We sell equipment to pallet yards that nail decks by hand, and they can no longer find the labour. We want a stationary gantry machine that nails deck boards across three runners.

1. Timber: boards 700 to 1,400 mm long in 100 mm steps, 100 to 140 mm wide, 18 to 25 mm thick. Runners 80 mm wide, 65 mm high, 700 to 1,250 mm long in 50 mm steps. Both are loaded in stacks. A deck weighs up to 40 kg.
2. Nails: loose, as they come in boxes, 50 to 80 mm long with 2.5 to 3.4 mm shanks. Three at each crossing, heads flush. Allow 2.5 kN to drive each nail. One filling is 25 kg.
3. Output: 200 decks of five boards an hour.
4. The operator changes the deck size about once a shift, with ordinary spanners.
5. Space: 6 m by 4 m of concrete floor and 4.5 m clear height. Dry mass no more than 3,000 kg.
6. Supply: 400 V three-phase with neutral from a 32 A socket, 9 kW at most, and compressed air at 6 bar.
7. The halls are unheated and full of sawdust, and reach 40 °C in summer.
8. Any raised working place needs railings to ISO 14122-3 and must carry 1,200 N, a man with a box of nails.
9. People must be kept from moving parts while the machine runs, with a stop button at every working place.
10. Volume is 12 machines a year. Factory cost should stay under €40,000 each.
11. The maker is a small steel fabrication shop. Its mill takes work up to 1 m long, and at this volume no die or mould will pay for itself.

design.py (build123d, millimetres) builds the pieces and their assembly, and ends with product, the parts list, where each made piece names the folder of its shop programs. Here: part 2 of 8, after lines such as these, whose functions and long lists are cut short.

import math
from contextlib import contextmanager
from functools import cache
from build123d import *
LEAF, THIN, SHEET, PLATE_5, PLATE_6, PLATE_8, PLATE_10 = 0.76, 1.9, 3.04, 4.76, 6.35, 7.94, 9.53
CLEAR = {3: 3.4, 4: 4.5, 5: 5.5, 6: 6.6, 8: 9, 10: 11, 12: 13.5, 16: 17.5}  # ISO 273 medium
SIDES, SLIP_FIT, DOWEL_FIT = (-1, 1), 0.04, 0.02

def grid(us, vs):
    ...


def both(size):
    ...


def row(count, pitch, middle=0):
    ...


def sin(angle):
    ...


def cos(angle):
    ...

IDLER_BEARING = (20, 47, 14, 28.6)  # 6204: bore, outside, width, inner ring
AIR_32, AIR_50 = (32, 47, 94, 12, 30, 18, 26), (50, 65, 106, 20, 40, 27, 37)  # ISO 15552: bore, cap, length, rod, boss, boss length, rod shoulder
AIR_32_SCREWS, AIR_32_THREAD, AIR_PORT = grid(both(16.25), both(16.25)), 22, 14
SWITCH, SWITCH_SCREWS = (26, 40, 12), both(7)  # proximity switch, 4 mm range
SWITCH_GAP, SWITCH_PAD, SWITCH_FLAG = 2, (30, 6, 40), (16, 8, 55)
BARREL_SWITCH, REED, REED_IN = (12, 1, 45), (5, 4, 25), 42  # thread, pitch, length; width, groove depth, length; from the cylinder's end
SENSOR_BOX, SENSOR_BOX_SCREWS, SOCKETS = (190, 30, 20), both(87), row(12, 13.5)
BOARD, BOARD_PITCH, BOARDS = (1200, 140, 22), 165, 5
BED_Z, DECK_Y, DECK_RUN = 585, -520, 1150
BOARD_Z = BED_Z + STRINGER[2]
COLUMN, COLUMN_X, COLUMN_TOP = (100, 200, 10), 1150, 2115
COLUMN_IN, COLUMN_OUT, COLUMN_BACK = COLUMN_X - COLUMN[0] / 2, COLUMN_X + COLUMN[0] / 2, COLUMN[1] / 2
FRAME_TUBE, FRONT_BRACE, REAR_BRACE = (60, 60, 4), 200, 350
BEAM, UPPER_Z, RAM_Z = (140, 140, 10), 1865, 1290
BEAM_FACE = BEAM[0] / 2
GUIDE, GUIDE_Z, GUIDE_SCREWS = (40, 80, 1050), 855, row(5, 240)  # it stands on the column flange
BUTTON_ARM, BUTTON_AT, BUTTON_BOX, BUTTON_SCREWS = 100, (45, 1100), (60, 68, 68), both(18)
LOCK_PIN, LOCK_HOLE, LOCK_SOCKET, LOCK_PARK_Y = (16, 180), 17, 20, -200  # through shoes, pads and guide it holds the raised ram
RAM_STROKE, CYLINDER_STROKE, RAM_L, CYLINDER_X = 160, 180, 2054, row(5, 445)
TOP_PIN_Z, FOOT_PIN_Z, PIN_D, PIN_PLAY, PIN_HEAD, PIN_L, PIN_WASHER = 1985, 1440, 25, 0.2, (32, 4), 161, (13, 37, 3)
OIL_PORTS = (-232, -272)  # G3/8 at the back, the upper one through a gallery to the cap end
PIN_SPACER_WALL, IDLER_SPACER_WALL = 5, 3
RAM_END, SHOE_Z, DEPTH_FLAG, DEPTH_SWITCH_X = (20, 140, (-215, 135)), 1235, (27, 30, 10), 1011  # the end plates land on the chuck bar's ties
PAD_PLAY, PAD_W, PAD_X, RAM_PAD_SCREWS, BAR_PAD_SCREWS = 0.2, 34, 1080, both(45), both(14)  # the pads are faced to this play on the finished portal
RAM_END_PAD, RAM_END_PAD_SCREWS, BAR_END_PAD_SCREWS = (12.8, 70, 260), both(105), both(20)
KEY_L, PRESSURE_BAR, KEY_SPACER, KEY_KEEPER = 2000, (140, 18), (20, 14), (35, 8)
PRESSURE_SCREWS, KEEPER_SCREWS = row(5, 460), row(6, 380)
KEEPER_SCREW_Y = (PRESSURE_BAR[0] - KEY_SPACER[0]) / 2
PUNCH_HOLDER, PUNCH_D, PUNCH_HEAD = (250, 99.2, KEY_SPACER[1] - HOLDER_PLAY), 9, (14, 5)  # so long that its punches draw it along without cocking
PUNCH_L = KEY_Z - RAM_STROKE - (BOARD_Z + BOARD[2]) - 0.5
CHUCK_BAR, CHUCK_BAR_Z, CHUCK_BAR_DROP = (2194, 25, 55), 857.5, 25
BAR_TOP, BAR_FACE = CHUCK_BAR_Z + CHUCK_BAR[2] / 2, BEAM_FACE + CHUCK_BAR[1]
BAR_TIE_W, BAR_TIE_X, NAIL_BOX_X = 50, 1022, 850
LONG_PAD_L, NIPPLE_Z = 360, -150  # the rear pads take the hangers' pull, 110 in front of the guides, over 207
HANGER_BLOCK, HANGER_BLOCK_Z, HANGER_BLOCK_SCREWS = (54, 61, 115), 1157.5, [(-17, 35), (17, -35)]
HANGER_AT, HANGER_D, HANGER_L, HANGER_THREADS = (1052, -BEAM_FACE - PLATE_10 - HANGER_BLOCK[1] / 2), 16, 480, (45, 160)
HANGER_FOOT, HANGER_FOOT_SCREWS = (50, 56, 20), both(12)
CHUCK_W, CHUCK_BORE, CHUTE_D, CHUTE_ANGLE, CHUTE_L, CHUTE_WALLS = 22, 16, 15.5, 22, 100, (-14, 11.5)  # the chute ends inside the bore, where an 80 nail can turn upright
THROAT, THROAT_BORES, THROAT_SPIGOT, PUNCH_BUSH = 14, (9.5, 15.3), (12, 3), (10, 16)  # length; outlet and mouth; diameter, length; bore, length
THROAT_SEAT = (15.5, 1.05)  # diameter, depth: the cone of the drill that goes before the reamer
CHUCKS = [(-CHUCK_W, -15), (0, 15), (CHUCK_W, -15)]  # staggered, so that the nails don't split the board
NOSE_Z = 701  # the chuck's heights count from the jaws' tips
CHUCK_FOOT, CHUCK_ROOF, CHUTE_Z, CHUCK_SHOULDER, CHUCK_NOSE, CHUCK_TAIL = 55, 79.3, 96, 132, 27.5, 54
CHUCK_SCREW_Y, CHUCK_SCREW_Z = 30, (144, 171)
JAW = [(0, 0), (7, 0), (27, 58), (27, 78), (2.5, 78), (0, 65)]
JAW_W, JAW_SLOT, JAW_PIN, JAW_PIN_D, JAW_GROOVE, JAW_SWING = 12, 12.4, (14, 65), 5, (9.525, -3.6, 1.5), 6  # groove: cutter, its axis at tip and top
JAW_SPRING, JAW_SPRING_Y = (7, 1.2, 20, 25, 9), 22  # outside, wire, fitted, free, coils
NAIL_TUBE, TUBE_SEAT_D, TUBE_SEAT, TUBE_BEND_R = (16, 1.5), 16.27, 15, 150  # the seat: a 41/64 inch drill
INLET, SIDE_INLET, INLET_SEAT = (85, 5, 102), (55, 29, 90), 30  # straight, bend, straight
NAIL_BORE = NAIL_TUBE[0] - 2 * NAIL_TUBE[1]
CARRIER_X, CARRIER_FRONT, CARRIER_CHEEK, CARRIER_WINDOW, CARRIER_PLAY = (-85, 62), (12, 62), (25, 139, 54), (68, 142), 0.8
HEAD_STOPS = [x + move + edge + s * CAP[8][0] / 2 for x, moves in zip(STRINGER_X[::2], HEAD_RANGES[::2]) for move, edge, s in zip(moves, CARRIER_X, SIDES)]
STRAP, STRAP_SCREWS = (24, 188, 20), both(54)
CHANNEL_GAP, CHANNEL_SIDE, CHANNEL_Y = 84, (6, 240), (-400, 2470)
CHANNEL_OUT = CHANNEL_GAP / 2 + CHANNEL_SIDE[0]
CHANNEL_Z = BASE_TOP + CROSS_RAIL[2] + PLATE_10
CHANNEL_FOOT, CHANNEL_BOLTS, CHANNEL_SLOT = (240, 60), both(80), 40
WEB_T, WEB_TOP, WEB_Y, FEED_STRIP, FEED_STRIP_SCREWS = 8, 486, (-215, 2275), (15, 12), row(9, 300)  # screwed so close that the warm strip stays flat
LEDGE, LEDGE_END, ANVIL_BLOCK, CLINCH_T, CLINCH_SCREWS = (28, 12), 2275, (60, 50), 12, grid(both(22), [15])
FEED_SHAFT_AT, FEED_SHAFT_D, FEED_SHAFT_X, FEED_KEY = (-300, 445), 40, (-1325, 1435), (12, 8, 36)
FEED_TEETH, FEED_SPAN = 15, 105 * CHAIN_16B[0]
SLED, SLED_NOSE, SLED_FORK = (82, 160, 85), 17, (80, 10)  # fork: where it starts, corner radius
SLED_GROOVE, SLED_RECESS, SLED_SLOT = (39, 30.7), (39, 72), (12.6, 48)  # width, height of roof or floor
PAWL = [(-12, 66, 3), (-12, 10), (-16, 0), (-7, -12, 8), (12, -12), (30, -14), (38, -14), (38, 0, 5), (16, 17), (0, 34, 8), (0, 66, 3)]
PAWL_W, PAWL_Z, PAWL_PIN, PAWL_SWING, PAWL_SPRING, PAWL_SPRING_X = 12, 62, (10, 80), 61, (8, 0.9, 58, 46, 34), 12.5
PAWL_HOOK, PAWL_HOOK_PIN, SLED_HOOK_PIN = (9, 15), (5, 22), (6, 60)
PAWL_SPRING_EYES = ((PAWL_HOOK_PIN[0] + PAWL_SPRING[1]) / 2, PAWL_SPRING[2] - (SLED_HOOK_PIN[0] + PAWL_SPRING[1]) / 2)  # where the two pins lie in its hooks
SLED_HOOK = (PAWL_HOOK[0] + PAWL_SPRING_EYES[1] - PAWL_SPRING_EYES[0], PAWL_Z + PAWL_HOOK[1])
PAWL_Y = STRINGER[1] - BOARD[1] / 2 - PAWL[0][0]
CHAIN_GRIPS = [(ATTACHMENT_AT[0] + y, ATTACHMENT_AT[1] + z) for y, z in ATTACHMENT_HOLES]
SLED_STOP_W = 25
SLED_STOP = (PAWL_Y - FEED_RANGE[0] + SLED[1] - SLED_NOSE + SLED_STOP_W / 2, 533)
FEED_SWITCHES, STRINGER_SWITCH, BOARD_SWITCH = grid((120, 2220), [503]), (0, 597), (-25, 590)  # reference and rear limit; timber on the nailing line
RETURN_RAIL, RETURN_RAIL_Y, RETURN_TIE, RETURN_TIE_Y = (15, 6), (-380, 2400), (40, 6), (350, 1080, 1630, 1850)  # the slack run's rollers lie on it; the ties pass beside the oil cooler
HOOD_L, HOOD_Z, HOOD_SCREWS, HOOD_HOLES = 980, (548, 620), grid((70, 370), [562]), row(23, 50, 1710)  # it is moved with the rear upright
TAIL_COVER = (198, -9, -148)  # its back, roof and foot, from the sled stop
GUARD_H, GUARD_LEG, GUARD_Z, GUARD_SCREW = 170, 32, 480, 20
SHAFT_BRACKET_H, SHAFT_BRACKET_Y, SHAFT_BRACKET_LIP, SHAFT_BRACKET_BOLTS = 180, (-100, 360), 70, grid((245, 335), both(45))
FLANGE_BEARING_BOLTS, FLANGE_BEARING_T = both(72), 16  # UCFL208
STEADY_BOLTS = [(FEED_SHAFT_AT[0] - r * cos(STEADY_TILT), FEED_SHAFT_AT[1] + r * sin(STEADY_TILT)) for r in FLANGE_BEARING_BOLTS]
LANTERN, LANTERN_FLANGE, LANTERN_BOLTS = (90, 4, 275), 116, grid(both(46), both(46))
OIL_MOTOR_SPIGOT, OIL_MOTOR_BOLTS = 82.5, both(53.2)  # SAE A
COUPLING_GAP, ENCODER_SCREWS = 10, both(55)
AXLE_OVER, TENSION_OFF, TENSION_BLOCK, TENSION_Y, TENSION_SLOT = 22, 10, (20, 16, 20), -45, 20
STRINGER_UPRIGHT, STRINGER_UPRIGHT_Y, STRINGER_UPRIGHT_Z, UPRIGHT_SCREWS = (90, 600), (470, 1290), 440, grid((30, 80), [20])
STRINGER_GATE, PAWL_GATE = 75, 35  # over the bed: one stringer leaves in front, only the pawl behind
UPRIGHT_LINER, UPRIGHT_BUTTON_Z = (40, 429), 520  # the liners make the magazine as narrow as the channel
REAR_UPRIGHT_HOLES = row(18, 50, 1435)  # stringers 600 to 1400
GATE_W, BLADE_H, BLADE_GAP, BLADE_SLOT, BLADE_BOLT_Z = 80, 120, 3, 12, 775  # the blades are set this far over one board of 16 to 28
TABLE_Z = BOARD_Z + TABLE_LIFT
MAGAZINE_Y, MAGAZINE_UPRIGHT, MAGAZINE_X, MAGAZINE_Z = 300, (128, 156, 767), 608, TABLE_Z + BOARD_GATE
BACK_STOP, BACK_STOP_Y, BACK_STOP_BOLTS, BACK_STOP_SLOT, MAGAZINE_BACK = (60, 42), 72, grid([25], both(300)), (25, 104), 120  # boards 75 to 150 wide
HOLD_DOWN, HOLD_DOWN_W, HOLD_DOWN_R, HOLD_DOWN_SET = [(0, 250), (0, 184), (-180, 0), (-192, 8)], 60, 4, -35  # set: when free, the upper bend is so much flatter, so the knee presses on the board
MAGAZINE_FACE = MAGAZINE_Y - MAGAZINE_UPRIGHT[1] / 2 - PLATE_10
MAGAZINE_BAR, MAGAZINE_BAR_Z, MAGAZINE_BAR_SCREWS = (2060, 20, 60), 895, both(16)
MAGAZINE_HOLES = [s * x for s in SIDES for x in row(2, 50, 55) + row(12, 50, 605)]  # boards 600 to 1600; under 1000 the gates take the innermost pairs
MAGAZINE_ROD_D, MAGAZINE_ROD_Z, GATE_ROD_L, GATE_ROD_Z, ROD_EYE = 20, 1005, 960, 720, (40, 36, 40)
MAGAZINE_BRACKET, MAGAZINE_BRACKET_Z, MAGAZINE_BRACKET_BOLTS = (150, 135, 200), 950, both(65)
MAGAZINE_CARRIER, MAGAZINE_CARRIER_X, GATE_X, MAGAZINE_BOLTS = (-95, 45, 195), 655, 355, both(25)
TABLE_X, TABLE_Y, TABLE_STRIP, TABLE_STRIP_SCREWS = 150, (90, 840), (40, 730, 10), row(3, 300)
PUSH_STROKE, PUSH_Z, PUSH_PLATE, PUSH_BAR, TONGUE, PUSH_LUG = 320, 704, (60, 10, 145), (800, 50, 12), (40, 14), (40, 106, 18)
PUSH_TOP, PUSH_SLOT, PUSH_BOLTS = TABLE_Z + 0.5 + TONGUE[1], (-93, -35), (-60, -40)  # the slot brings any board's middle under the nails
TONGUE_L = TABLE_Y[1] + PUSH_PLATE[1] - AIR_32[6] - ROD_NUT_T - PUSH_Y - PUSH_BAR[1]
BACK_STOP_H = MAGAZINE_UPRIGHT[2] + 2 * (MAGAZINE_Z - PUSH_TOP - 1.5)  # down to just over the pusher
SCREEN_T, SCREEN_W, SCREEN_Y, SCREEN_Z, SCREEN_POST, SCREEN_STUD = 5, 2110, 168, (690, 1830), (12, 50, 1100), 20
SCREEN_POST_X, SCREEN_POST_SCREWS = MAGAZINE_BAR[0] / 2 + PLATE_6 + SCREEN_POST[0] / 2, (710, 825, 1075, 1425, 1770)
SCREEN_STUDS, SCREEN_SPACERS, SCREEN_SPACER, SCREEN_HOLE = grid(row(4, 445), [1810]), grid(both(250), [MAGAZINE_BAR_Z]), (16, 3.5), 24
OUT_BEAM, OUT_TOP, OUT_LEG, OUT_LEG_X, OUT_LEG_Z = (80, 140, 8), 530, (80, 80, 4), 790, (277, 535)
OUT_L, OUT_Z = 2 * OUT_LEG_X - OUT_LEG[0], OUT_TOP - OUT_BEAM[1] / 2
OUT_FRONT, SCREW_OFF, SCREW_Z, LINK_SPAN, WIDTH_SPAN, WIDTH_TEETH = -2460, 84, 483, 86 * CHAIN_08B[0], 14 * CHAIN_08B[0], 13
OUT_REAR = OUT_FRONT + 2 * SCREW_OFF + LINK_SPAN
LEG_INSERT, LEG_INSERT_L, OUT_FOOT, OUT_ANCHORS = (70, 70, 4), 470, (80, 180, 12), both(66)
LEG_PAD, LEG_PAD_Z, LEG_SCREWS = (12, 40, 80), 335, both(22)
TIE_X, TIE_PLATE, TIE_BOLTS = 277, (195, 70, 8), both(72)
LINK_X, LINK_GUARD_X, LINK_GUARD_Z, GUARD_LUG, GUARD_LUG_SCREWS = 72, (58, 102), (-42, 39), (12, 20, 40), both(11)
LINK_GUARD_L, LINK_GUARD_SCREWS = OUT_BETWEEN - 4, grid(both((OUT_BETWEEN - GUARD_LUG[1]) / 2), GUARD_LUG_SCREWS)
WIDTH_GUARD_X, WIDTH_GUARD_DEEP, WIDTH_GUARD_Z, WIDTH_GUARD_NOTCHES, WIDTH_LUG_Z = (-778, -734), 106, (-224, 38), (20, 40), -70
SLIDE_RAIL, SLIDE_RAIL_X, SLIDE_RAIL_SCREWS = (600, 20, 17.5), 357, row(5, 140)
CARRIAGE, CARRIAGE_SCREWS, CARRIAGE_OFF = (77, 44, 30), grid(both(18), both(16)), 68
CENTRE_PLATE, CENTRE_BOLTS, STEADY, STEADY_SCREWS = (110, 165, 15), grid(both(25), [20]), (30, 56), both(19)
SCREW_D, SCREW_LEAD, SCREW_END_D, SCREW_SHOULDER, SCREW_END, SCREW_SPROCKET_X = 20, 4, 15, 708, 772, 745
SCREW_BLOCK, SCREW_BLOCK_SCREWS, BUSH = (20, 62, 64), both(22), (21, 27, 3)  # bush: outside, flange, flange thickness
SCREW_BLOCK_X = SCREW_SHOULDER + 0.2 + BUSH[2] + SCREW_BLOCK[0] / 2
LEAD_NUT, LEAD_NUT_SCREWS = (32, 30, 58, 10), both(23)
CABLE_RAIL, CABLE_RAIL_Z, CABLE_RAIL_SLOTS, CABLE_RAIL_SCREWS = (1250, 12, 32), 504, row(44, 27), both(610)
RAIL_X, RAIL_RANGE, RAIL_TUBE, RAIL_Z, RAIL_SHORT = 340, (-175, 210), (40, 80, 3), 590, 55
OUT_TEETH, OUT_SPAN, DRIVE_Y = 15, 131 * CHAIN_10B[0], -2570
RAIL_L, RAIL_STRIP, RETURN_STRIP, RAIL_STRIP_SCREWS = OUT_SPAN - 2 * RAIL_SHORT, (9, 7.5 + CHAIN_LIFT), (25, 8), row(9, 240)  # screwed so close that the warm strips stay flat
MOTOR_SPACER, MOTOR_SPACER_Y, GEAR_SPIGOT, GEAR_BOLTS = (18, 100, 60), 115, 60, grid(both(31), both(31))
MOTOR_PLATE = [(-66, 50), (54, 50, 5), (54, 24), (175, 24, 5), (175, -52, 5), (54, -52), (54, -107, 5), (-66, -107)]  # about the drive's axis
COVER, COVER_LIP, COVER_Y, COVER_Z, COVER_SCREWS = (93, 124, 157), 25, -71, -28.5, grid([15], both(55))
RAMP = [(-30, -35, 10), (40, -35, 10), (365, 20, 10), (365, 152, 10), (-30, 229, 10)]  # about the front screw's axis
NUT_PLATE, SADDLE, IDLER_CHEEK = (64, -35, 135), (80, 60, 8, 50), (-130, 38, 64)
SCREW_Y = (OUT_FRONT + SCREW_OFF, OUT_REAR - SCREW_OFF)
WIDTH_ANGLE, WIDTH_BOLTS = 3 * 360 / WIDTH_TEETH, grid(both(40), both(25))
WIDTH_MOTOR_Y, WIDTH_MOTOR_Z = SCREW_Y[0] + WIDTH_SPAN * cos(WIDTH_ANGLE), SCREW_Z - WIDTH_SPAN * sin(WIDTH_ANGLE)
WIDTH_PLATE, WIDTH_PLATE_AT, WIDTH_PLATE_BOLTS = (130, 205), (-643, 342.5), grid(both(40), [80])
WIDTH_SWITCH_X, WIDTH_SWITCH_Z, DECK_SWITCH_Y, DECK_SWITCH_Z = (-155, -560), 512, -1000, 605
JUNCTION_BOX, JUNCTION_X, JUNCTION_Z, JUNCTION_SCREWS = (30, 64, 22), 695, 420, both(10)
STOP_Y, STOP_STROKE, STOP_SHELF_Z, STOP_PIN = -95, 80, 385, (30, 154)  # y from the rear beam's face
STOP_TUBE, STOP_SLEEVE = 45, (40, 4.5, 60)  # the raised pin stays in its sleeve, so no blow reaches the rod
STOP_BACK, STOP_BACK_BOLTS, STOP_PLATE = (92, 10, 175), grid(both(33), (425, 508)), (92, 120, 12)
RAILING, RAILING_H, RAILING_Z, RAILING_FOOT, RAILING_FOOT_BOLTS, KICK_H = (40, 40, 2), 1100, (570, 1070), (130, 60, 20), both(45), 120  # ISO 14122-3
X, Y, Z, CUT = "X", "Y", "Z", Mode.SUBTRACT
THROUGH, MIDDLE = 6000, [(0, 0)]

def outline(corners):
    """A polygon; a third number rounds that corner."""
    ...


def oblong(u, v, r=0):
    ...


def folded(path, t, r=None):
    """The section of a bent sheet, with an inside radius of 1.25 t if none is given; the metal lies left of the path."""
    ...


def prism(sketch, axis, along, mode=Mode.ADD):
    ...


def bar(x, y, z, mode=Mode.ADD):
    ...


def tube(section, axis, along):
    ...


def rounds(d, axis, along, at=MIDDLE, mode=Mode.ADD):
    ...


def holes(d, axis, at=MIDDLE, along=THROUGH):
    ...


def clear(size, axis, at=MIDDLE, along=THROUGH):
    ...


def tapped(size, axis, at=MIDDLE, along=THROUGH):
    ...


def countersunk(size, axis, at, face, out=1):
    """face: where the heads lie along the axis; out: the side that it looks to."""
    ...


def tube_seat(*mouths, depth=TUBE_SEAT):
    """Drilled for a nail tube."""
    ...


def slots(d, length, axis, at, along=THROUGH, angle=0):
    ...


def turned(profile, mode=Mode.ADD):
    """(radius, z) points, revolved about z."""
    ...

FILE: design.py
@cache
def make_ram_pad():
    with BuildPart() as pad:
        bar(PAD_W, BEAM_FACE - GUIDE[1] / 2 - PAD_PLAY, BEAM[1])
        tapped(8, Y, grid([0], RAM_PAD_SCREWS))
        holes(LOCK_HOLE, Y)
    return pad.part


@cache
def make_hanger_block():
    with BuildPart() as block:
        bar(*HANGER_BLOCK)
        holes(HANGER_D + 2, Z)  # the rod hangs free in it
        clear(8, Y, HANGER_BLOCK_SCREWS)
    return block.part


@cache
def make_pressure_bar():
    with BuildPart() as key:
        bar(KEY_L, PRESSURE_BAR[0], (0, PRESSURE_BAR[1]))
        countersunk(10, Z, grid(PRESSURE_SCREWS, both(BEAM[0] / 4)), 0, -1)
        tapped(8, Z, grid(KEEPER_SCREWS, both(KEEPER_SCREW_Y)))
    return key.part


@cache
def make_key_spacer():
    with BuildPart() as spacer:
        bar(KEY_L, KEY_SPACER[0], (-KEY_SPACER[1], 0))
        clear(8, Z, grid(KEEPER_SCREWS, [0]))
    return spacer.part


@cache
def make_key_keeper():
    with BuildPart() as keeper:
        bar(KEY_L, (KEY_SPACER[0] / 2 - KEY_KEEPER[0], KEY_SPACER[0] / 2), (-KEY_KEEPER[1], 0))
        clear(8, Z, grid(KEEPER_SCREWS, [0]))
    return keeper.part


@cache
def make_punch_holder():
    with BuildPart() as holder:
        bar(*PUNCH_HOLDER[:2], (0, PUNCH_HOLDER[2]))
        holes(PUNCH_D, Z, CHUCKS)
        holes(PUNCH_HEAD[0] + 1, Z, CHUCKS, (PUNCH_HOLDER[2] - PUNCH_HEAD[1], PUNCH_HOLDER[2]))
    return holder.part


@cache
def make_punch():  # a slip fit in its holder; the pressure bar shuts its head in
    with BuildPart() as punch:
        rounds(PUNCH_HEAD[0], Z, (-PUNCH_HEAD[1], 0))
        rounds(PUNCH_D - SLIP_FIT, Z, (-PUNCH_L, 0))
    return punch.part


# ==== Chuck bar and heads
def chuck_bar_features(side):
    face = CHUCK_BAR[1] / 2
    bar(*CHUCK_BAR)
    countersunk(8, Y, grid(both(BAR_TIE_X) + both(PAD_X), BAR_PAD_SCREWS), side * face, side)


@cache
def make_front_chuck_bar():
    with BuildPart() as rail:
        chuck_bar_features(-1)
        tapped(8, Z, [(s * HANGER_AT[0] + x, 0) for s, x in grid(SIDES, HANGER_FOOT_SCREWS)] + grid(HEAD_STOPS, [0]), (CHUCK_BAR[2] / 2 - 24, CHUCK_BAR[2]))
    return rail.part


@cache
def make_rear_chuck_bar():
    with BuildPart() as rail:
        chuck_bar_features(1)
        tapped(4, Y, [(NAIL_BOX_X + x, 0) for x in SENSOR_BOX_SCREWS], (-2, CHUCK_BAR[1]))
    return rail.part


@cache
def make_bar_tie():
    with BuildPart() as tie:
        bar(BAR_TIE_W, BEAM[0], CHUCK_BAR[2])
        for s in SIDES:
            tapped(8, Y, grid([0], BAR_PAD_SCREWS), (s * BEAM_FACE, s * (BEAM_FACE - 22)))
        tapped(6, X, grid(BAR_END_PAD_SCREWS, [0]), (BAR_TIE_W / 2 - 18, BAR_TIE_W))
        tapped(3, Z, [(DEPTH_SWITCH_X - BAR_TIE_X + x, 0) for x in SWITCH_SCREWS], (CHUCK_BAR[2] / 2 - 9, CHUCK_BAR[2]))
    return tie.part


@cache
def make_bar_end_pad():
    with BuildPart() as pad:
        bar((0, RAM_END_PAD[0]), RAM_END_PAD[1], CHUCK_BAR[2])
        countersunk(6, X, grid(BAR_END_PAD_SCREWS, [0]), RAM_END_PAD[0])
    return pad.part


@cache
def make_bar_pad():
    with BuildPart() as pad:
        bar(PAD_W, BEAM_FACE - GUIDE[1] / 2 - PAD_PLAY, CHUCK_BAR[2] - 1)
        tapped(8, Y, grid([0], BAR_PAD_SCREWS))
    return pad.part


@cache
def make_long_bar_pad():
    with BuildPart() as pad:
        bar(PAD_W, BEAM_FACE - THIN - GUIDE[1] / 2 - PAD_PLAY, LONG_PAD_L)
        tapped(8, Y, grid([0], BAR_PAD_SCREWS))
        tapped(6, Y, [(0, NIPPLE_Z)])
    return pad.part


@cache
def make_pad_shim():  # a thicker one takes up the pads' wear
    with BuildPart() as shim:
        prism(oblong(PAD_W, CHUCK_BAR[2] - 1, 2), Y, (-THIN, 0))
        clear(8, Y, grid([0], BAR_PAD_SCREWS))
    return shim.part


@cache
def make_hanger_foot():
    with BuildPart() as foot:
        bar(HANGER_FOOT[0], (-HANGER_AT[1] - BEAM_FACE - HANGER_FOOT[1], -HANGER_AT[1] - BEAM_FACE), (0, HANGER_FOOT[2]))
        tapped(HANGER_D, Z)
        countersunk(8, Z, grid(HANGER_FOOT_SCREWS, [-HANGER_AT[1] - BAR_FACE + CHUCK_BAR[1] / 2]), HANGER_FOOT[2])
    return foot.part


@cache
def make_hanger_rod():
    with BuildPart() as rod:
        rounds(HANGER_D, Z, (0, HANGER_L))
        chamfer(rod.edges().filter_by(GeomType.CIRCLE), 1)
    return rod.part


@cache
def make_carrier_plate():
    with BuildPart() as plate:
        prism(oblong(CARRIER_X, (-BAR_FACE - CARRIER_FRONT[0] - CARRIER_PLAY, BAR_FACE), 5), Z, (0, PLATE_10))
        prism(oblong(*CARRIER_WINDOW, 2), Z, THROUGH, CUT)
        clear(10, Z, grid([1.5 * CHUCK_W + CARRIER_CHEEK[0] / 2], STRAP_SCREWS))
    return plate.part


@cache
def make_carrier_front():
    with BuildPart() as front:
        bar(CARRIER_X[1] - CARRIER_X[0] - 20, (-CARRIER_FRONT[0], 0), (-CARRIER_FRONT[1], 0))
    return front.part


@cache
def make_carrier_cheek():
    with BuildPart() as cheek:
        bar(*CARRIER_CHEEK[:2], (-CARRIER_CHEEK[2], 0))
        clear(10, Z, grid([0], STRAP_SCREWS))
        tapped(8, X, [(CHUCK_SCREW_Y, NOSE_Z + z - BAR_TOP) for z in CHUCK_SCREW_Z])
    return cheek.part


@cache
def make_clamp_strap():
    with BuildPart() as strap:
        bar(*STRAP[:2], (-STRAP[2], 0))
        tapped(10, Z, grid([0], STRAP_SCREWS))
    return strap.part


def chute(length):
    """A place on the chuck's chute, its z pointing up the chute."""
    return Pos(0, 0, CHUTE_Z) * Rot(CHUTE_ANGLE, 0, 0) * Pos(0, 0, length)


def chute_wall(k):
    """The lower or the upper edge of the chute's mouth."""
    return (chute(CHUTE_L) * Pos(0, CHUTE_WALLS[k], 0)).position


def chuck_outline():
    lip, top = chute_wall(0), chute_wall(1)
    throat = lip.Z + (lip.Y + CHUCK_NOSE) * cos(CHUTE_ANGLE) / sin(CHUTE_ANGLE)
    return outline([(-CHUCK_NOSE, CHUCK_FOOT, 3), (CHUCK_NOSE, CHUCK_FOOT, 3), (CHUCK_NOSE, CHUCK_SHOULDER, 8), (CHUCK_TAIL, CHUCK_SHOULDER, 3),
                    (CHUCK_TAIL, top.Z, 3), (top.Y, top.Z), (lip.Y, lip.Z), (-CHUCK_NOSE, throat, 20)])


@cache
def make_chuck_body():
    with BuildPart() as body:
        prism(chuck_outline(), X, CHUCK_W)
        bar(JAW_SLOT, THROUGH, (0, CHUCK_ROOF), CUT)
        holes(THROAT_SPIGOT[0], Z)
        holes(CHUCK_BORE, Z, along=(CHUCK_ROOF + THROAT_SPIGOT[1], THROUGH))
        with Locations((0, 0, CHUCK_ROOF + THROAT_SPIGOT[1] - THROAT_SEAT[1] / 2)):
            Cone(THROAT_SPIGOT[0] / 2, THROAT_SEAT[0] / 2, THROAT_SEAT[1], mode=CUT)
        with Locations(chute(CHUTE_L)):
            Cylinder(CHUTE_D / 2, CHUTE_L, align=(Align.CENTER, Align.CENTER, Align.MAX), mode=CUT)
        tube_seat(chute(CHUTE_L), depth=INLET_SEAT)
        with Locations(chute(CHUTE_L - INLET_SEAT / 2) * Rot(90, 0, 0)):  # M6, for the inlet's set screw
            Cylinder(3, -CHUTE_WALLS[0], align=(Align.CENTER, Align.CENTER, Align.MIN), mode=CUT)
        holes(JAW_SPRING[0] + 0.6, Z, grid([0], both(JAW_SPRING_Y)), (0, JAW[3][1] + JAW_SPRING[2]))
        holes(JAW_PIN_D - DOWEL_FIT, X, grid(both(JAW_PIN[0]), [JAW_PIN[1]]))
        clear(8, X, grid({CHUCK_SCREW_Y - y for _, y in CHUCKS}, CHUCK_SCREW_Z))
    return body.part


@cache
def make_chuck_throat():  # its cone leads point and head from the bore to the jaws
    (outlet, mouth), r, spigot, seat = [d / 2 for d in THROAT_BORES], (CHUCK_BORE - SLIP_FIT) / 2, THROAT_SPIGOT[0] / 2 - 0.1, THROAT_SPIGOT[1]
    with BuildPart() as throat:
        turned([(outlet, 0), (spigot, 0), (spigot, seat - THROAT_SEAT[1]), (THROAT_SEAT[0] / 2, seat), (r, seat), (r, THROAT), (mouth, THROAT), (outlet, seat)])
    return throat.part


@cache
def make_jaw():
    d, tip, top = JAW_GROOVE
    with BuildPart() as jaw:
        prism(outline(JAW), X, JAW_W)
        holes(JAW_PIN_D + 0.2, X, [JAW_PIN])
        with Locations(Pos(0, tip, 0) * Rot(-math.degrees(math.atan2(top - tip, JAW[3][1])), 0, 0)):
            Cylinder(d / 2, 3 * JAW[3][1], mode=CUT)
    return jaw.part


@cache
def make_jaw_spring():
    with BuildPart() as spring:
        rounds(JAW_SPRING[0], Z, (0, JAW_SPRING[2]))
        holes(JAW_SPRING[0] - 2 * JAW_SPRING[1], Z)
    return spring.part


def tube_end(shape, back=0):
    """The place at a bent inlet's far end, or so far back from it."""
    first, angle, last = shape
    return Pos(TUBE_BEND_R, 0, first) * Rot(0, angle, 0) * Pos(-TUBE_BEND_R, 0, last - back)


def bent_inlet(shape):
    with BuildPart() as inlet:
        with BuildLine() as path:
            foot = Line((0, 0, 0), (0, 0, shape[0]))
            bend = TangentArc(foot @ 1, tube_end(shape, shape[2]).position, tangent=(0, 0, 1))
            Line(bend @ 1, tube_end(shape).position)
        with BuildSketch():
            Circle(NAIL_TUBE[0] / 2)
            Circle(NAIL_BORE / 2, mode=CUT)
        sweep(path=path.wire())
    return inlet.part


@cache
def make_inlet_tube():
    return bent_inlet(INLET)


@cache
def make_side_inlet_tube():
    return bent_inlet(SIDE_INLET)


# ==== Timber feed
@cache
def make_channel_side():
    shaft_y, shaft_z = FEED_SHAFT_AT[0], FEED_SHAFT_AT[1] - CHANNEL_Z
    with BuildPart() as side:
        bar(CHANNEL_SIDE[0], (CHANNEL_Y[0], LEDGE_END), (0, CHANNEL_SIDE[1]))
        holes(FEED_SHAFT_D + 4, X, [(shaft_y, shaft_z)])
        clear(16, X, [(y, z - CHANNEL_Z) for y, z in CHAIN_GRIPS])  # the key reaches the sled through these
        tapped(5, X, [(CHANNEL_Y[0] + GUARD_SCREW, GUARD_Z - CHANNEL_Z)])
        clear(12, X, [(y, z - CHANNEL_Z) for y, z in STEADY_BOLTS])
        tapped(6, X, grid([STRINGER_UPRIGHT_Y[0] + y for y, _ in UPRIGHT_SCREWS] + REAR_UPRIGHT_HOLES, [STRINGER_UPRIGHT_Z + UPRIGHT_SCREWS[0][1] - CHANNEL_Z]))
        tapped(5, X, grid(HOOD_HOLES, [HOOD_SCREWS[0][1] - CHANNEL_Z]))
        clear(10, X, [(SLED_STOP[0], SLED_STOP[1] - CHANNEL_Z)])
        tapped(BARREL_SWITCH[0], X, [(y, z - CHANNEL_Z) for y, z in (*FEED_SWITCHES, STRINGER_SWITCH)])
        tapped(3, X, [(BOARD_SWITCH[0] + y, BOARD_SWITCH[1] - CHANNEL_Z) for y in SWITCH_SCREWS])
    return side.part


@cache
def make_channel_tail():
    idler_y, shaft_z = FEED_SHAFT_AT[0] + FEED_SPAN, FEED_SHAFT_AT[1] - CHANNEL_Z
    with BuildPart() as tail:
        prism(outline([(LEDGE_END - idler_y, -shaft_z), (CHANNEL_Y[1] - idler_y, -shaft_z, 30), (CHANNEL_Y[1] - idler_y, shaft_z + 10, 30), (LEDGE_END - idler_y, CHANNEL_SIDE[1] - shaft_z)]), X, PLATE_6)
        slots(IDLER_BEARING[0] + 0.4, TENSION_SLOT, X, MIDDLE)
    return tail.part


@cache
def make_tail_cover():  # closes the idler's nips, and comes off with the sled stop
    back, roof, foot = TAIL_COVER
    with BuildPart() as cover:
        prism(folded([(SLED_STOP_W / 2, roof), (back, roof), (back, foot)], SHEET), X, CHANNEL_GAP - 2)
    return cover.part


@cache
def make_return_rail():
    with BuildPart() as rail:
        bar(RETURN_RAIL[0], RETURN_RAIL_Y, (0, RETURN_RAIL[1]))
    return rail.part


@cache
def make_return_tie():
    with BuildPart() as tie:
        bar(2 * CHANNEL_OUT, RETURN_TIE[0], (-RETURN_TIE[1], 0))
    return tie.part


@cache
def make_sled_hood():
    half, (foot, top) = CHANNEL_GAP / 2 + PLATE_6, [z - BED_Z for z in HOOD_Z]
    with BuildPart() as hood:
        prism(folded([(-half, foot), (-half, top), (half, top), (half, foot)], THIN), Y, (2, HOOD_L + 2))
        clear(5, X, [(y, z - BED_Z) for y, z in HOOD_SCREWS])
    return hood.part


@cache
def make_sled_stop():
    with BuildPart() as block:
        bar(CHANNEL_GAP, SLED_STOP_W, SLED_STOP_W)
        for s in SIDES:
            tapped(10, X, along=(s * CHANNEL_GAP / 2, s * (CHANNEL_GAP / 2 - 22)))
    return block.part


@cache
def make_channel_foot():
    with BuildPart() as foot:
        prism(oblong(*CHANNEL_FOOT, 5), Z, (-PLATE_10, 0))
        slots(CLEAR[10], CHANNEL_SLOT, Z, grid(CHANNEL_BOLTS, [0]))
    return foot.part


@cache
def make_channel_web():
    with BuildPart() as web:
        bar(CHANNEL_GAP, WEB_Y[1] - WEB_Y[0], (-WEB_T, 0))
        tapped(5, Z, grid([0], FEED_STRIP_SCREWS))
    return web.part


@cache
def make_feed_chain_strip():
    with BuildPart() as strip:
        bar(FEED_STRIP[0], WEB_Y[1] - WEB_Y[0], (0, FEED_STRIP[1]))
        countersunk(5, Z, grid([0], FEED_STRIP_SCREWS), FEED_STRIP[1])
    return strip.part


@cache
def make_rear_ledge():
    with BuildPart() as ledge:
        bar(LEDGE[0], (0, LEDGE_END - ANVIL_BLOCK[0] / 2 - 0.5), (-LEDGE[1], 0))
    return ledge.part


@cache
def make_front_ledge():
    with BuildPart() as ledge:
        bar(LEDGE[0], (CHANNEL_Y[0] + ANVIL_BLOCK[0] / 2 + 0.5, 0), (-LEDGE[1], 0))
    return ledge.part


@cache
def make_anvil_block():
    with BuildPart() as block:
        bar(CHANNEL_GAP, ANVIL_BLOCK[0], (-ANVIL_BLOCK[1], 0))
        tapped(6, Z, CLINCH_SCREWS, (-18, 0))
    return block.part


@cache
def make_clinching_plate():
    with BuildPart() as plate:
        bar(CHANNEL_GAP - 14, ANVIL_BLOCK[0], (-CLINCH_T, 0))
        countersunk(6, Z, CLINCH_SCREWS, 0)
    return plate.part


@cache
def make_tension_block():
    with BuildPart() as block:
        bar(*TENSION_BLOCK)
    return block.part


def axle_features(inside):
    r, half = IDLER_BEARING[0] / 2, inside / 2 + PLATE_6 + AXLE_OVER
    turned([(0, -half), (r - 1, -half), (r, 1 - half), (r, half - 1), (r - 1, half), (0, half)])
    tapped(8, Y, grid([0], both(inside / 2 + PLATE_6 + TENSION_OFF)))


@cache
def make_feed_idler_axle():
    with BuildPart() as axle:
        axle_features(CHANNEL_GAP)
    return axle.part


@cache
def make_feed_idler_spacer():
    with BuildPart() as spacer:
        rounds(IDLER_BEARING[0] + 1 + 2 * IDLER_SPACER_WALL, Z, (CHANNEL_GAP - IDLER_BEARING[2]) / 2 - 0.4)
        holes(IDLER_BEARING[0] + 1, Z)
    return spacer.part


def sled_fork():
    return oblong(SLED_GROOVE[0], (SLED_FORK[0], SLED[1]), SLED_FORK[1])


@cache
def make_sled():
    with BuildPart() as sled:
        bar(SLED[0], (-SLED_NOSE, SLED[1] - SLED_NOSE), (0, SLED[2]))
        bar(SLED_GROOVE[0], THROUGH, (0, SLED_GROOVE[1]), CUT)
        for wide, floor in (SLED_RECESS, SLED_SLOT):
            bar(wide, THROUGH, (floor, SLED[2]), CUT)
        prism(sled_fork(), Z, THROUGH, CUT)
        holes(PAWL_PIN[0] - DOWEL_FIT, X, [(0, PAWL_Z)])
        holes(SLED_HOOK_PIN[0] - DOWEL_FIT / 2, X, [SLED_HOOK])
        for s in SIDES:
            countersunk(6, X, [(y - PAWL_Y, z - WEB_TOP) for y, z in CHAIN_GRIPS], s * SLED[0] / 2, s)
    return sled.part


@cache
def make_feed_pawl():
    with BuildPart() as pawl:
        prism(outline(PAWL), X, PAWL_W)
        holes(PAWL_PIN[0] + 0.2, X)
        holes(PAWL_HOOK_PIN[0] - DOWEL_FIT, X, [PAWL_HOOK])
    return pawl.part


@cache
def make_pawl_spring():  # it pulls, hooked over a pin in the pawl and one in the sled
    with BuildPart() as spring:
        rounds(PAWL_SPRING[0], Z, (0, PAWL_SPRING[2]))
        holes(PAWL_SPRING[0] - 2 * PAWL_SPRING[1], Z)
        for (d, _), z in zip((PAWL_HOOK_PIN, SLED_HOOK_PIN), PAWL_SPRING_EYES):
            holes(d, Y, [(0, z)])
    return spring.part


@cache
def make_sprocket_guard():
    half, front = CHANNEL_OUT + THIN, -2.5 * THIN
    with BuildPart() as guard:
        prism(folded([(-half, GUARD_LEG), (-half, front), (half, front), (half, GUARD_LEG)], THIN), Z, GUARD_H)
        clear(5, X, [(GUARD_SCREW, 0)])
    return guard.part


def upright_features(gate):
    half, (leg, height) = CHANNEL_OUT + SHEET, STRINGER_UPRIGHT
    prism(folded([(-half, leg), (-half, 0), (half, 0), (half, leg)], SHEET), Z, (0, height))
    bar(THROUGH, (0, 5 * SHEET), (0, BED_Z + gate - STRINGER_UPRIGHT_Z), CUT)
    clear(6, X, UPRIGHT_SCREWS)


@cache
def make_stringer_upright():
    with BuildPart() as upright:
        upright_features(STRINGER_GATE)
    return upright.part


@cache
def make_rear_upright():
    with BuildPart() as upright:
        upright_features(PAWL_GATE)
        tapped(4, Y, [(0, UPRIGHT_BUTTON_Z + z) for z in BUTTON_SCREWS], (0, SHEET))
    return upright.part


@cache
def make_upright_liner():
    with BuildPart() as liner:
        bar(CHANNEL_SIDE[0], UPRIGHT_LINER[0], (-UPRIGHT_LINER[1], 0))
    return liner.part


@cache
def make_shaft_bracket():
    half, lip = SHAFT_BRACKET_H / 2, -SHAFT_BRACKET_LIP
    with BuildPart() as bracket:
        prism(folded([(lip, -half), (PLATE_6, -half), (PLATE_6, half), (lip, half)], PLATE_6), Y, SHAFT_BRACKET_Y)
        for s in SIDES:  # the lips end at the column
            bar(THROUGH, (-FEED_SHAFT_AT[0] - COLUMN_BACK - 5, THROUGH), (s * (half - 3 * PLATE_6), s * half), CUT)
        holes(FEED_SHAFT_D + 10, X)
        clear(12, X, grid(FLANGE_BEARING_BOLTS, [0]))
        clear(10, X, SHAFT_BRACKET_BOLTS)
        tapped(6, X, LANTERN_BOLTS)
        tapped(5, X, grid([0], ENCODER_SCREWS))
    return bracket.part


@cache
def make_lantern_tube():
    with BuildPart() as lantern:
        rounds(LANTERN[0], X, (0, LANTERN[2]))
        holes(LANTERN[0] - 2 * LANTERN[1], X)
    return lantern.part


@cache
def make_lantern_foot():
    with BuildPart() as flange:
        prism(oblong(LANTERN_FLANGE, LANTERN_FLANGE, 10), X, (0, PLATE_10))
        holes(LANTERN[0] - 3 * LANTERN[1], X)
        clear(6, X, LANTERN_BOLTS)
    return flange.part


@cache
def make_lantern_flange():
    with BuildPart() as flange:
        prism(oblong(LANTERN_FLANGE + 16, LANTERN_FLANGE - 10, 30), X, (0, PLATE_10))
        holes(OIL_MOTOR_SPIGOT + 0.5, X)  # SAE A
        tapped(10, X, grid(OIL_MOTOR_BOLTS, [0]))
    return flange.part


# ==== Board pusher and magazine
@cache
def make_push_bar():
    with BuildPart() as pusher:
        bar(PUSH_BAR[0], (0, PUSH_BAR[1]), (-PUSH_BAR[2], 0))
    return pusher.part


@cache
def make_push_tongue():
    with BuildPart() as tongue:
        bar(TONGUE[0], (0, TONGUE_L), (-TONGUE[1], 0))
        tapped(8, Z, [(0, TONGUE_L + y) for y in PUSH_BOLTS])
    return tongue.part


@cache
def make_push_lug():
    (wide, reach, top), foot = PUSH_LUG, PUSH_TOP - PUSH_Z
    with BuildPart() as lug:
        prism(folded([(-reach, foot), (0, foot), (0, top)], PLATE_6), X, wide)
        clear(10, Y)
        slots(CLEAR[8] + 1, PUSH_SLOT[1] - PUSH_SLOT[0], Z, [(0, sum(PUSH_SLOT) / 2)], angle=90)
    return lug.part


@cache
def make_hold_down():  # a leaf spring that brakes the pushed board; z = 0 is the board's top
    section = folded(HOLD_DOWN[::-1], LEAF, HOLD_DOWN_R)
    with BuildPart() as leaf:
        prism(Pos(0, -section.bounding_box().min.Y) * section, X, HOLD_DOWN_W)
        clear(6, Y, [(0, MAGAZINE_BAR_Z + z - BOARD_Z - BOARD[2]) for z in MAGAZINE_BAR_SCREWS])
    return leaf.part


@cache
def make_magazine_bracket():
    wide, deep, high = MAGAZINE_BRACKET
    with BuildPart() as bracket:
        prism(folded([(0, deep), (0, 0), (wide, 0)], PLATE_6), Z, high)
        clear(10, Y, grid([COLUMN_X - MAGAZINE_BAR[0] / 2], MAGAZINE_BRACKET_BOLTS))
        for s in SIDES:  # alike above and below, so that one piece serves both sides
            y, z = MAGAZINE_FACE - COLUMN_BACK, s * (MAGAZINE_ROD_Z - MAGAZINE_BRACKET_Z)
            clear(8, X, [(y - MAGAZINE_BAR[1] / 2, z + dz) for dz in MAGAZINE_BAR_SCREWS] + [(y - ROD_EYE[1] / 2, z)])
    return bracket.part

@cache
def make_magazine_bar():
    with BuildPart() as rail:
        bar(*MAGAZINE_BAR)
        clear(8, Y, grid(MAGAZINE_HOLES, [0]))
        tapped(6, Y, grid(both(TABLE_X), MAGAZINE_BAR_SCREWS))
        tapped(8, Y, [(x, 0) for x, _ in SCREEN_SPACERS])
        for s in SIDES:
            tapped(8, X, grid([0], MAGAZINE_BAR_SCREWS), (s * MAGAZINE_BAR[0] / 2, s * (MAGAZINE_BAR[0] / 2 - 20)))
    return rail.part


@cache
def make_magazine_rod():
    with BuildPart() as rod:
        rounds(MAGAZINE_ROD_D, X, MAGAZINE_BAR[0])
        for s in SIDES:
            tapped(8, X, along=(s * MAGAZINE_BAR[0] / 2, s * (MAGAZINE_BAR[0] / 2 - 20)))
    return rod.part


@cache
def make_magazine_upright():
    leg, wide, high = MAGAZINE_UPRIGHT
    with BuildPart() as upright:
        prism(folded([(-leg, -wide / 2), (0, -wide / 2), (0, MAGAZINE_BACK)], SHEET), Z, high)
        slots(CLEAR[8], BACK_STOP_SLOT[1] - BACK_STOP_SLOT[0], X, [(sum(BACK_STOP_SLOT) / 2, z) for _, z in BACK_STOP_BOLTS])
    return upright.part


@cache
def make_back_stop():
    with BuildPart() as stop:
        prism(folded([(-BACK_STOP[0], 0), (0, 0), (0, BACK_STOP[1])], SHEET), Z, BACK_STOP_H)
        clear(8, X, BACK_STOP_BOLTS)
    return stop.part


@cache
def make_magazine_carrier():
    inner, outer, top = MAGAZINE_CARRIER
    with BuildPart() as carrier:
        prism(outline([(inner, -MAGAZINE_BAR[2] / 2, 5), (outer, -MAGAZINE_BAR[2] / 2, 5), (outer, top, 30), (inner, top, 5)]), Y, PLATE_10)
        tapped(8, Y, grid(MAGAZINE_BOLTS, [0]))
    return carrier.part


@cache
def make_rod_eye():
    with BuildPart() as eye:
        bar(*ROD_EYE)
        holes(MAGAZINE_ROD_D + 0.5, X)
        tapped(8, Z, along=(0, ROD_EYE[2]))
    return eye.part


@cache
def make_board_gate():
    with BuildPart() as gate:
        prism(oblong(GATE_W, (MAGAZINE_Z - MAGAZINE_BAR_Z, MAGAZINE_BAR[2] / 2), 8), Y, (0, PLATE_6))
        tapped(8, Y, grid(MAGAZINE_BOLTS, [0]))
        slots(CLEAR[6], BLADE_SLOT, Y, grid(MAGAZINE_BOLTS, [BLADE_BOLT_Z - MAGAZINE_BAR_Z]), angle=90)
    return gate.part


@cache
def make_gate_blade():
    foot = TABLE_Z + BOARD[2] + BLADE_GAP - BLADE_BOLT_Z
    with BuildPart() as blade:
        prism(oblong(GATE_W, (foot, foot + BLADE_H), 8), Y, (0, PLATE_5))
        tapped(6, Y, grid(MAGAZINE_BOLTS, [0]))
    return blade.part


@cache
def make_gate_rod():
    with BuildPart() as rod:
        rounds(MAGAZINE_ROD_D, X, GATE_ROD_L)
    return rod.part


@cache
def make_screen_post():
    with BuildPart() as post:
        bar(SCREEN_POST[0], (-SCREEN_POST[1], 0), (SCREEN_Z[0], SCREEN_Z[0] + SCREEN_POST[2]))
        tapped(6, Y, grid([0], SCREEN_POST_SCREWS), (-18, 0))
    return post.part


@cache
def make_screen_spacer():
    with BuildPart() as spacer:
        rounds(SCREEN_SPACER[0], Z, (0, MAGAZINE_FACE - MAGAZINE_BAR[1] - SCREEN_Y - SCREEN_T))
        holes(SCREEN_SPACER[0] - 2 * SCREEN_SPACER[1], Z)
    return spacer.part


SCREEN_SCREWS = grid(both(SCREEN_POST_X), SCREEN_POST_SCREWS) + SCREEN_STUDS


@cache
def make_infeed_screen():  # only the timber passes under it
    with BuildPart() as screen:
        prism(oblong(SCREEN_W, SCREEN_Z, 5), Y, (0, SCREEN_T))
        for s in SIDES:  # round the magazine's brackets and the hold-downs
            prism(oblong((s * (MAGAZINE_BAR[0] / 2 - 2), s * SCREEN_W), tuple(row(2, MAGAZINE_BRACKET[2] + 10, MAGAZINE_BRACKET_Z)), 5), Y, THROUGH, CUT)
            prism(oblong(tuple(row(2, HOLD_DOWN_W + 10, s * TABLE_X)), (0, MAGAZINE_BAR_Z + MAGAZINE_BAR[2] / 2 + 5), 5), Y, THROUGH, CUT)
        holes(SCREEN_HOLE, Y, grid(MAGAZINE_HOLES, [MAGAZINE_BAR_Z]) + [(x, BLADE_BOLT_Z) for x in MAGAZINE_HOLES if abs(x) < GATE_X + GATE_W / 2])  # for the socket spanner
        slots(SCREEN_HOLE, OIL_PORTS[0] - OIL_PORTS[1], Y, grid(CYLINDER_X, [TOP_PIN_Z + sum(OIL_PORTS) / 2]), angle=90)
        clear(6, Y, SCREEN_SCREWS)
        clear(8, Y, SCREEN_SPACERS)
    return screen.part


# ==== Outfeed
def outfeed_beam_features(screw_side):
    tube(OUT_BEAM, X, OUT_L)
    tapped(5, Z, [(s * SLIDE_RAIL_X + x, 0) for s, x in grid(SIDES, SLIDE_RAIL_SCREWS)], (0, OUT_BEAM[1]))
    tapped(8, Z, [(s * TIE_X + x, 0) for s, x in grid(SIDES, TIE_BOLTS)], (-OUT_BEAM[1], 0))
    tapped(8, Y, [(s * SCREW_BLOCK_X, SCREW_Z - OUT_Z + z) for s, z in grid(SIDES, SCREW_BLOCK_SCREWS)], (0, screw_side * OUT_BEAM[0]))


@cache
def make_outfeed_front_beam():
    with BuildPart() as beam:
        outfeed_beam_features(1)
        tapped(8, Z, CENTRE_BOLTS, (0, OUT_BEAM[1]))
        tapped(5, Y, grid(CABLE_RAIL_SCREWS, [CABLE_RAIL_Z - OUT_Z]), (-OUT_BEAM[0], 0))
        tapped(8, Y, [(WIDTH_PLATE_AT[0] + x, WIDTH_PLATE_AT[1] + z - OUT_Z) for x, z in WIDTH_PLATE_BOLTS], (0, OUT_BEAM[0]))
    return beam.part


@cache
def make_outfeed_rear_beam():
    with BuildPart() as beam:
        outfeed_beam_features(-1)
        tapped(8, Y, [(x, z - OUT_Z) for x, z in STOP_BACK_BOLTS], (-OUT_BEAM[0], 0))
        tapped(3, Y, [(x + dx, WIDTH_SWITCH_Z - OUT_Z) for x, dx in grid(WIDTH_SWITCH_X, SWITCH_SCREWS)], (0, OUT_BEAM[0]))
        tapped(4, Y, grid(SENSOR_BOX_SCREWS, [0]), (0, OUT_BEAM[0]))
        tapped(4, Y, [(x, JUNCTION_Z + z - OUT_Z) for x, z in grid(both(JUNCTION_X), JUNCTION_SCREWS)], (-OUT_BEAM[0], 0))
    return beam.part


@cache
def make_outfeed_leg():
    with BuildPart() as leg:
        tube(OUT_LEG, Z, (0, OUT_LEG_Z[1] - OUT_LEG_Z[0]))
        clear(12, X, [(0, LEG_PAD_Z - OUT_LEG_Z[0] + z) for z in LEG_SCREWS], (-OUT_LEG[0], 0))
    return leg.part


@cache
def make_leg_cap():
    with BuildPart() as cap:
        prism(oblong(OUT_LEG[0] - OUT_LEG[2], OUT_LEG[1] - OUT_LEG[2], 1.5 * OUT_LEG[2]), Z, (0, PLATE_5))
    return cap.part


@cache
def make_leg_clamp_pad():
    with BuildPart() as pad:
        bar(*LEG_PAD)
        tapped(12, X, grid([0], LEG_SCREWS))
    return pad.part


@cache
def make_leg_insert():
    with BuildPart() as leg:
        tube(LEG_INSERT, Z, (0, LEG_INSERT_L))
        clear(12, Y, [(0, 30)])  # drains the zinc bath
    return leg.part


@cache
def make_leg_foot():
    with BuildPart() as foot:
        bar(*OUT_FOOT)
        clear(12, Z, grid([0], OUT_ANCHORS))
    return foot.part


@cache
def make_tie_tube():
    with BuildPart() as tie:
        tube(FRAME_TUBE, Y, OUT_REAR - OUT_FRONT + OUT_BEAM[0])
    return tie.part


@cache
def make_tie_plate():
    with BuildPart() as plate:
        bar(*TIE_PLATE)
        clear(8, Z, grid(TIE_BOLTS, [0]))
    return plate.part


@cache
def make_centre_plate():
    with BuildPart() as plate:
        bar(CENTRE_PLATE[0], (-OUT_BEAM[0] / 2, CENTRE_PLATE[1] - OUT_BEAM[0] / 2), (0, CENTRE_PLATE[2]))
        clear(8, Z, CENTRE_BOLTS)
        countersunk(6, Z, [(0, SCREW_OFF + y) for y in STEADY_SCREWS], CENTRE_PLATE[2])
    return plate.part


@cache
def make_screw_steady():
    top = OUT_TOP - SCREW_Z
    with BuildPart() as steady:
        bar(*STEADY, (-SCREW_D, top))
        holes(SCREW_D + 0.5, X)
        tapped(6, Z, grid([0], STEADY_SCREWS), (top - 22, top))
    return steady.part


@cache
def make_screw_block():
    foot = OUT_BEAM[0] / 2 - SCREW_OFF
    with BuildPart() as block:
        bar(SCREW_BLOCK[0], (foot, foot + SCREW_BLOCK[1]), SCREW_BLOCK[2])
        holes(BUSH[0], X)
        clear(8, Y, grid([0], SCREW_BLOCK_SCREWS))
    return block.part


@cache
def make_cable_rail():
    deep, half = CABLE_RAIL[1], CABLE_RAIL[2] / 2
    with BuildPart() as rail:
        prism(folded([(-deep, -half), (0, -half), (0, half), (-deep, half)], THIN), X, CABLE_RAIL[0])
        slots(7, 11, Y, grid(CABLE_RAIL_SLOTS, [0]))
        clear(5, Y, grid(CABLE_RAIL_SCREWS, [0]))
    return rail.part


@cache
def make_rail_tube():
    with BuildPart() as rail:
        tube(RAIL_TUBE, Y, RAIL_L)
        tapped(3, Z, grid([0], RAIL_STRIP_SCREWS), (0, RAIL_TUBE[1]))
        clear(4, Z, grid([0], RAIL_STRIP_SCREWS), (-RAIL_TUBE[1], 0))
        tapped(3, X, [(DECK_SWITCH_Y - DRIVE_Y - OUT_SPAN / 2 + y, DECK_SWITCH_Z - RAIL_Z) for y in SWITCH_SCREWS])
    return rail.part


@cache
def make_rail_chain_strip():
    with BuildPart() as strip:
        bar(RAIL_STRIP[0], RAIL_L, (0, RAIL_STRIP[1]))
        countersunk(3, Z, grid([0], RAIL_STRIP_SCREWS), RAIL_STRIP[1])
    return strip.part


@cache
def make_rail_return_strip():  # the slack run slides on it inside the tube
    with BuildPart() as strip:
        bar(RETURN_STRIP[0], RAIL_L, (0, RETURN_STRIP[1]))
        tapped(4, Z, grid([0], RAIL_STRIP_SCREWS))
    return strip.part


@cache
def make_motor_spacer():
    with BuildPart() as spacer:
        bar(*MOTOR_SPACER)
    return spacer.part


@cache
def make_motor_plate():
    with BuildPart() as plate:
        prism(outline(MOTOR_PLATE), X, PLATE_8)
        holes(GEAR_SPIGOT + 0.4, X)
        clear(8, X, GEAR_BOLTS)
        tapped(5, X, [(COVER_Y + y, COVER_Z + z) for y, z in COVER_SCREWS])
    return plate.part


@cache
def make_sprocket_housing():
    with BuildPart() as cover:
        prism(folded([(THIN - COVER[0], COVER[1]), (THIN - COVER[0], 0), (THIN, 0), (THIN, COVER_LIP)], THIN), Z, COVER[2])
        clear(5, X, COVER_SCREWS, (0, THIN))
    return cover.part


@cache
def make_ramp_plate():  # the deck runs up it until the chains slip, and waits there to be lifted off
    with BuildPart() as plate:
        prism(outline(RAMP), X, PLATE_6)
        holes(LEAD_NUT[0] + 0.5, X)
        tapped(6, X, grid([0], LEAD_NUT_SCREWS))
    return plate.part


@cache
def make_nut_plate():
    with BuildPart() as plate:
        prism(oblong(NUT_PLATE[0], NUT_PLATE[1:], 8), X, PLATE_6)
        holes(LEAD_NUT[0] + 0.5, X)
        tapped(6, X, grid([0], LEAD_NUT_SCREWS))
    return plate.part


@cache
def make_saddle():
    wide, high, wall, length = SADDLE
    with BuildPart() as saddle:
        prism(outline([(0, 0), (wide, 0), (wide, wall), (wall, wall), (wall, high), (0, high)]), Y, length)
        clear(5, Z, [(CARRIAGE_OFF - RAIL_TUBE[0] / 2 + x, y) for x, y in CARRIAGE_SCREWS])
    return saddle.part


@cache
def make_idler_cheek():
    with BuildPart() as cheek:
        prism(oblong(IDLER_CHEEK[:2], (20 - IDLER_CHEEK[2], 20), 8), X, PLATE_6)
        slots(IDLER_BEARING[0] + 0.4, TENSION_SLOT, X, MIDDLE)
    return cheek.part


@cache
def make_rail_idler_axle():
    with BuildPart() as axle:
        axle_features(RAIL_TUBE[0])
    return axle.part


@cache
def make_rail_idler_spacer():
    with BuildPart() as spacer:
        rounds(IDLER_BEARING[0] + 1 + 2 * IDLER_SPACER_WALL, Z, (RAIL_TUBE[0] - IDLER_BEARING[2]) / 2 - 0.4)
        holes(IDLER_BEARING[0] + 1, Z)
    return spacer.part


@cache
def make_width_motor_plate():
    with BuildPart() as plate:
        prism(oblong(*WIDTH_PLATE, 5), Y, (0, PLATE_8))
        slots(CLEAR[8], 90, Y, [(x, WIDTH_MOTOR_Z + 10 - WIDTH_PLATE_AT[1]) for x, _ in WIDTH_BOLTS[::2]], angle=90)
        clear(8, Y, WIDTH_PLATE_BOLTS)
    return plate.part


@cache
def make_guard_lug():
    with BuildPart() as lug:
        bar(*GUARD_LUG)
        tapped(5, X, grid([0], GUARD_LUG_SCREWS))
    return lug.part


def link_guard_notches():
    slots(SCREW_D + 4, -LINK_GUARD_Z[0], X, grid(both(LINK_SPAN / 2), [LINK_GUARD_Z[0] / 2]), angle=90)


@cache
def make_link_guard():
    (inner, outer), (foot, top) = LINK_GUARD_X, LINK_GUARD_Z
    with BuildPart() as guard:
        prism(folded([(outer, foot), (outer, top), (inner, top)], THIN), Y, LINK_GUARD_L)
        link_guard_notches()
        clear(5, X, LINK_GUARD_SCREWS)
    return guard.part


@cache
def make_link_guard_side():  # welded on, since the brake can't fold so narrow a channel
    with BuildPart() as side:
        bar((LINK_GUARD_X[0], LINK_GUARD_X[0] + THIN), LINK_GUARD_L, (LINK_GUARD_Z[0], LINK_GUARD_Z[1] - THIN))
        link_guard_notches()
    return side.part


@cache
def make_width_guard():
    (outer, inner), (foot, top), relief = WIDTH_GUARD_X, WIDTH_GUARD_Z, 3 * THIN
    with BuildPart() as guard:
        prism(folded([(outer, 2), (outer, WIDTH_GUARD_DEEP), (inner, WIDTH_GUARD_DEEP)], THIN), Z, (foot + relief, top - relief))
        prism(folded([(inner, foot), (outer, foot), (outer, top), (inner, top)], THIN), Y, (2, WIDTH_GUARD_DEEP - relief))
        clear(5, X, [(GUARD_LUG[1] / 2, WIDTH_LUG_Z + z) for z in GUARD_LUG_SCREWS])
    return guard.part


@cache
def make_width_guard_side():
    inner, (foot, top), back = WIDTH_GUARD_X[1], WIDTH_GUARD_Z, OUT_FRONT + OUT_BEAM[0] / 2
    with BuildPart() as side:
        bar((inner, inner + THIN), (2, WIDTH_GUARD_DEEP + THIN), (foot - THIN, top + THIN))
        for wide, y, z in zip(WIDTH_GUARD_NOTCHES, (SCREW_Y[0], WIDTH_MOTOR_Y), (0, WIDTH_MOTOR_Z - SCREW_Z)):
            slots(wide, 2 * (y - back), X, [(0, z)])
    return side.part


@cache
def make_switch_flag():
    with BuildPart() as flag:
        bar(SWITCH_FLAG[0], (0, SWITCH_FLAG[1]), (-SWITCH_FLAG[2], 0))
    return flag.part


@cache
def make_stop_back_plate():
    with BuildPart() as plate:
        bar(STOP_BACK[0], (-STOP_BACK[1], 0), (0, STOP_BACK[2]))
        clear(8, Y, [(x, z - STOP_SHELF_Z) for x, z in STOP_BACK_BOLTS])
    return plate.part


@cache
def make_stop_cheek():
    with BuildPart() as cheek:
        prism(oblong((-STOP_BACK[1] - STOP_PLATE[1], 0), (0, STOP_BACK[2]), 3), X, PLATE_10)
        holes(SCREW_D + 6, X, [(OUT_BEAM[0] / 2 - SCREW_OFF, SCREW_Z - STOP_SHELF_Z)])
    return cheek.part


@cache
def make_stop_shelf():
    with BuildPart() as shelf:
        bar(STOP_PLATE[0], (-STOP_BACK[1] - STOP_PLATE[1] - STOP_Y, -STOP_BACK[1] - STOP_Y), (0, STOP_PLATE[2]))
        holes(AIR_32[4] + 1, Z)
        clear(6, Z, AIR_32_SCREWS)  # ISO 15552, bore 32
    return shelf.part


@cache
def make_stop_guide():
    with BuildPart() as guide:
        bar(STOP_PLATE[0], (-STOP_BACK[1] - STOP_PLATE[1] - STOP_Y, -STOP_BACK[1] - STOP_Y), (-STOP_PLATE[2], 0))
        holes(STOP_PIN[0] + 0.5, Z)
    return guide.part


@cache
def make_stop_sleeve():
    with BuildPart() as sleeve:
        rounds(STOP_SLEEVE[0], Z, (-STOP_SLEEVE[2], 0))
        holes(STOP_SLEEVE[0] - 2 * STOP_SLEEVE[1], Z)
    return sleeve.part


@cache
def make_stop_pin():
    r, length = STOP_PIN[0] / 2, STOP_PIN[1]
    with BuildPart() as pin:
        turned([(0, 0), (r - 1, 0), (r, 1), (r, length - 1), (r - 1, length), (0, length)])
        tapped(10, Z, along=(0, AIR_32_THREAD + 6))  # M10 x 1.25
    return pin.part


# ==== Platform and ladder
def foot_bolts(posts, y=0):
    return [(x + dx, y) for x, dx in grid(posts, RAILING_FOOT_BOLTS)]
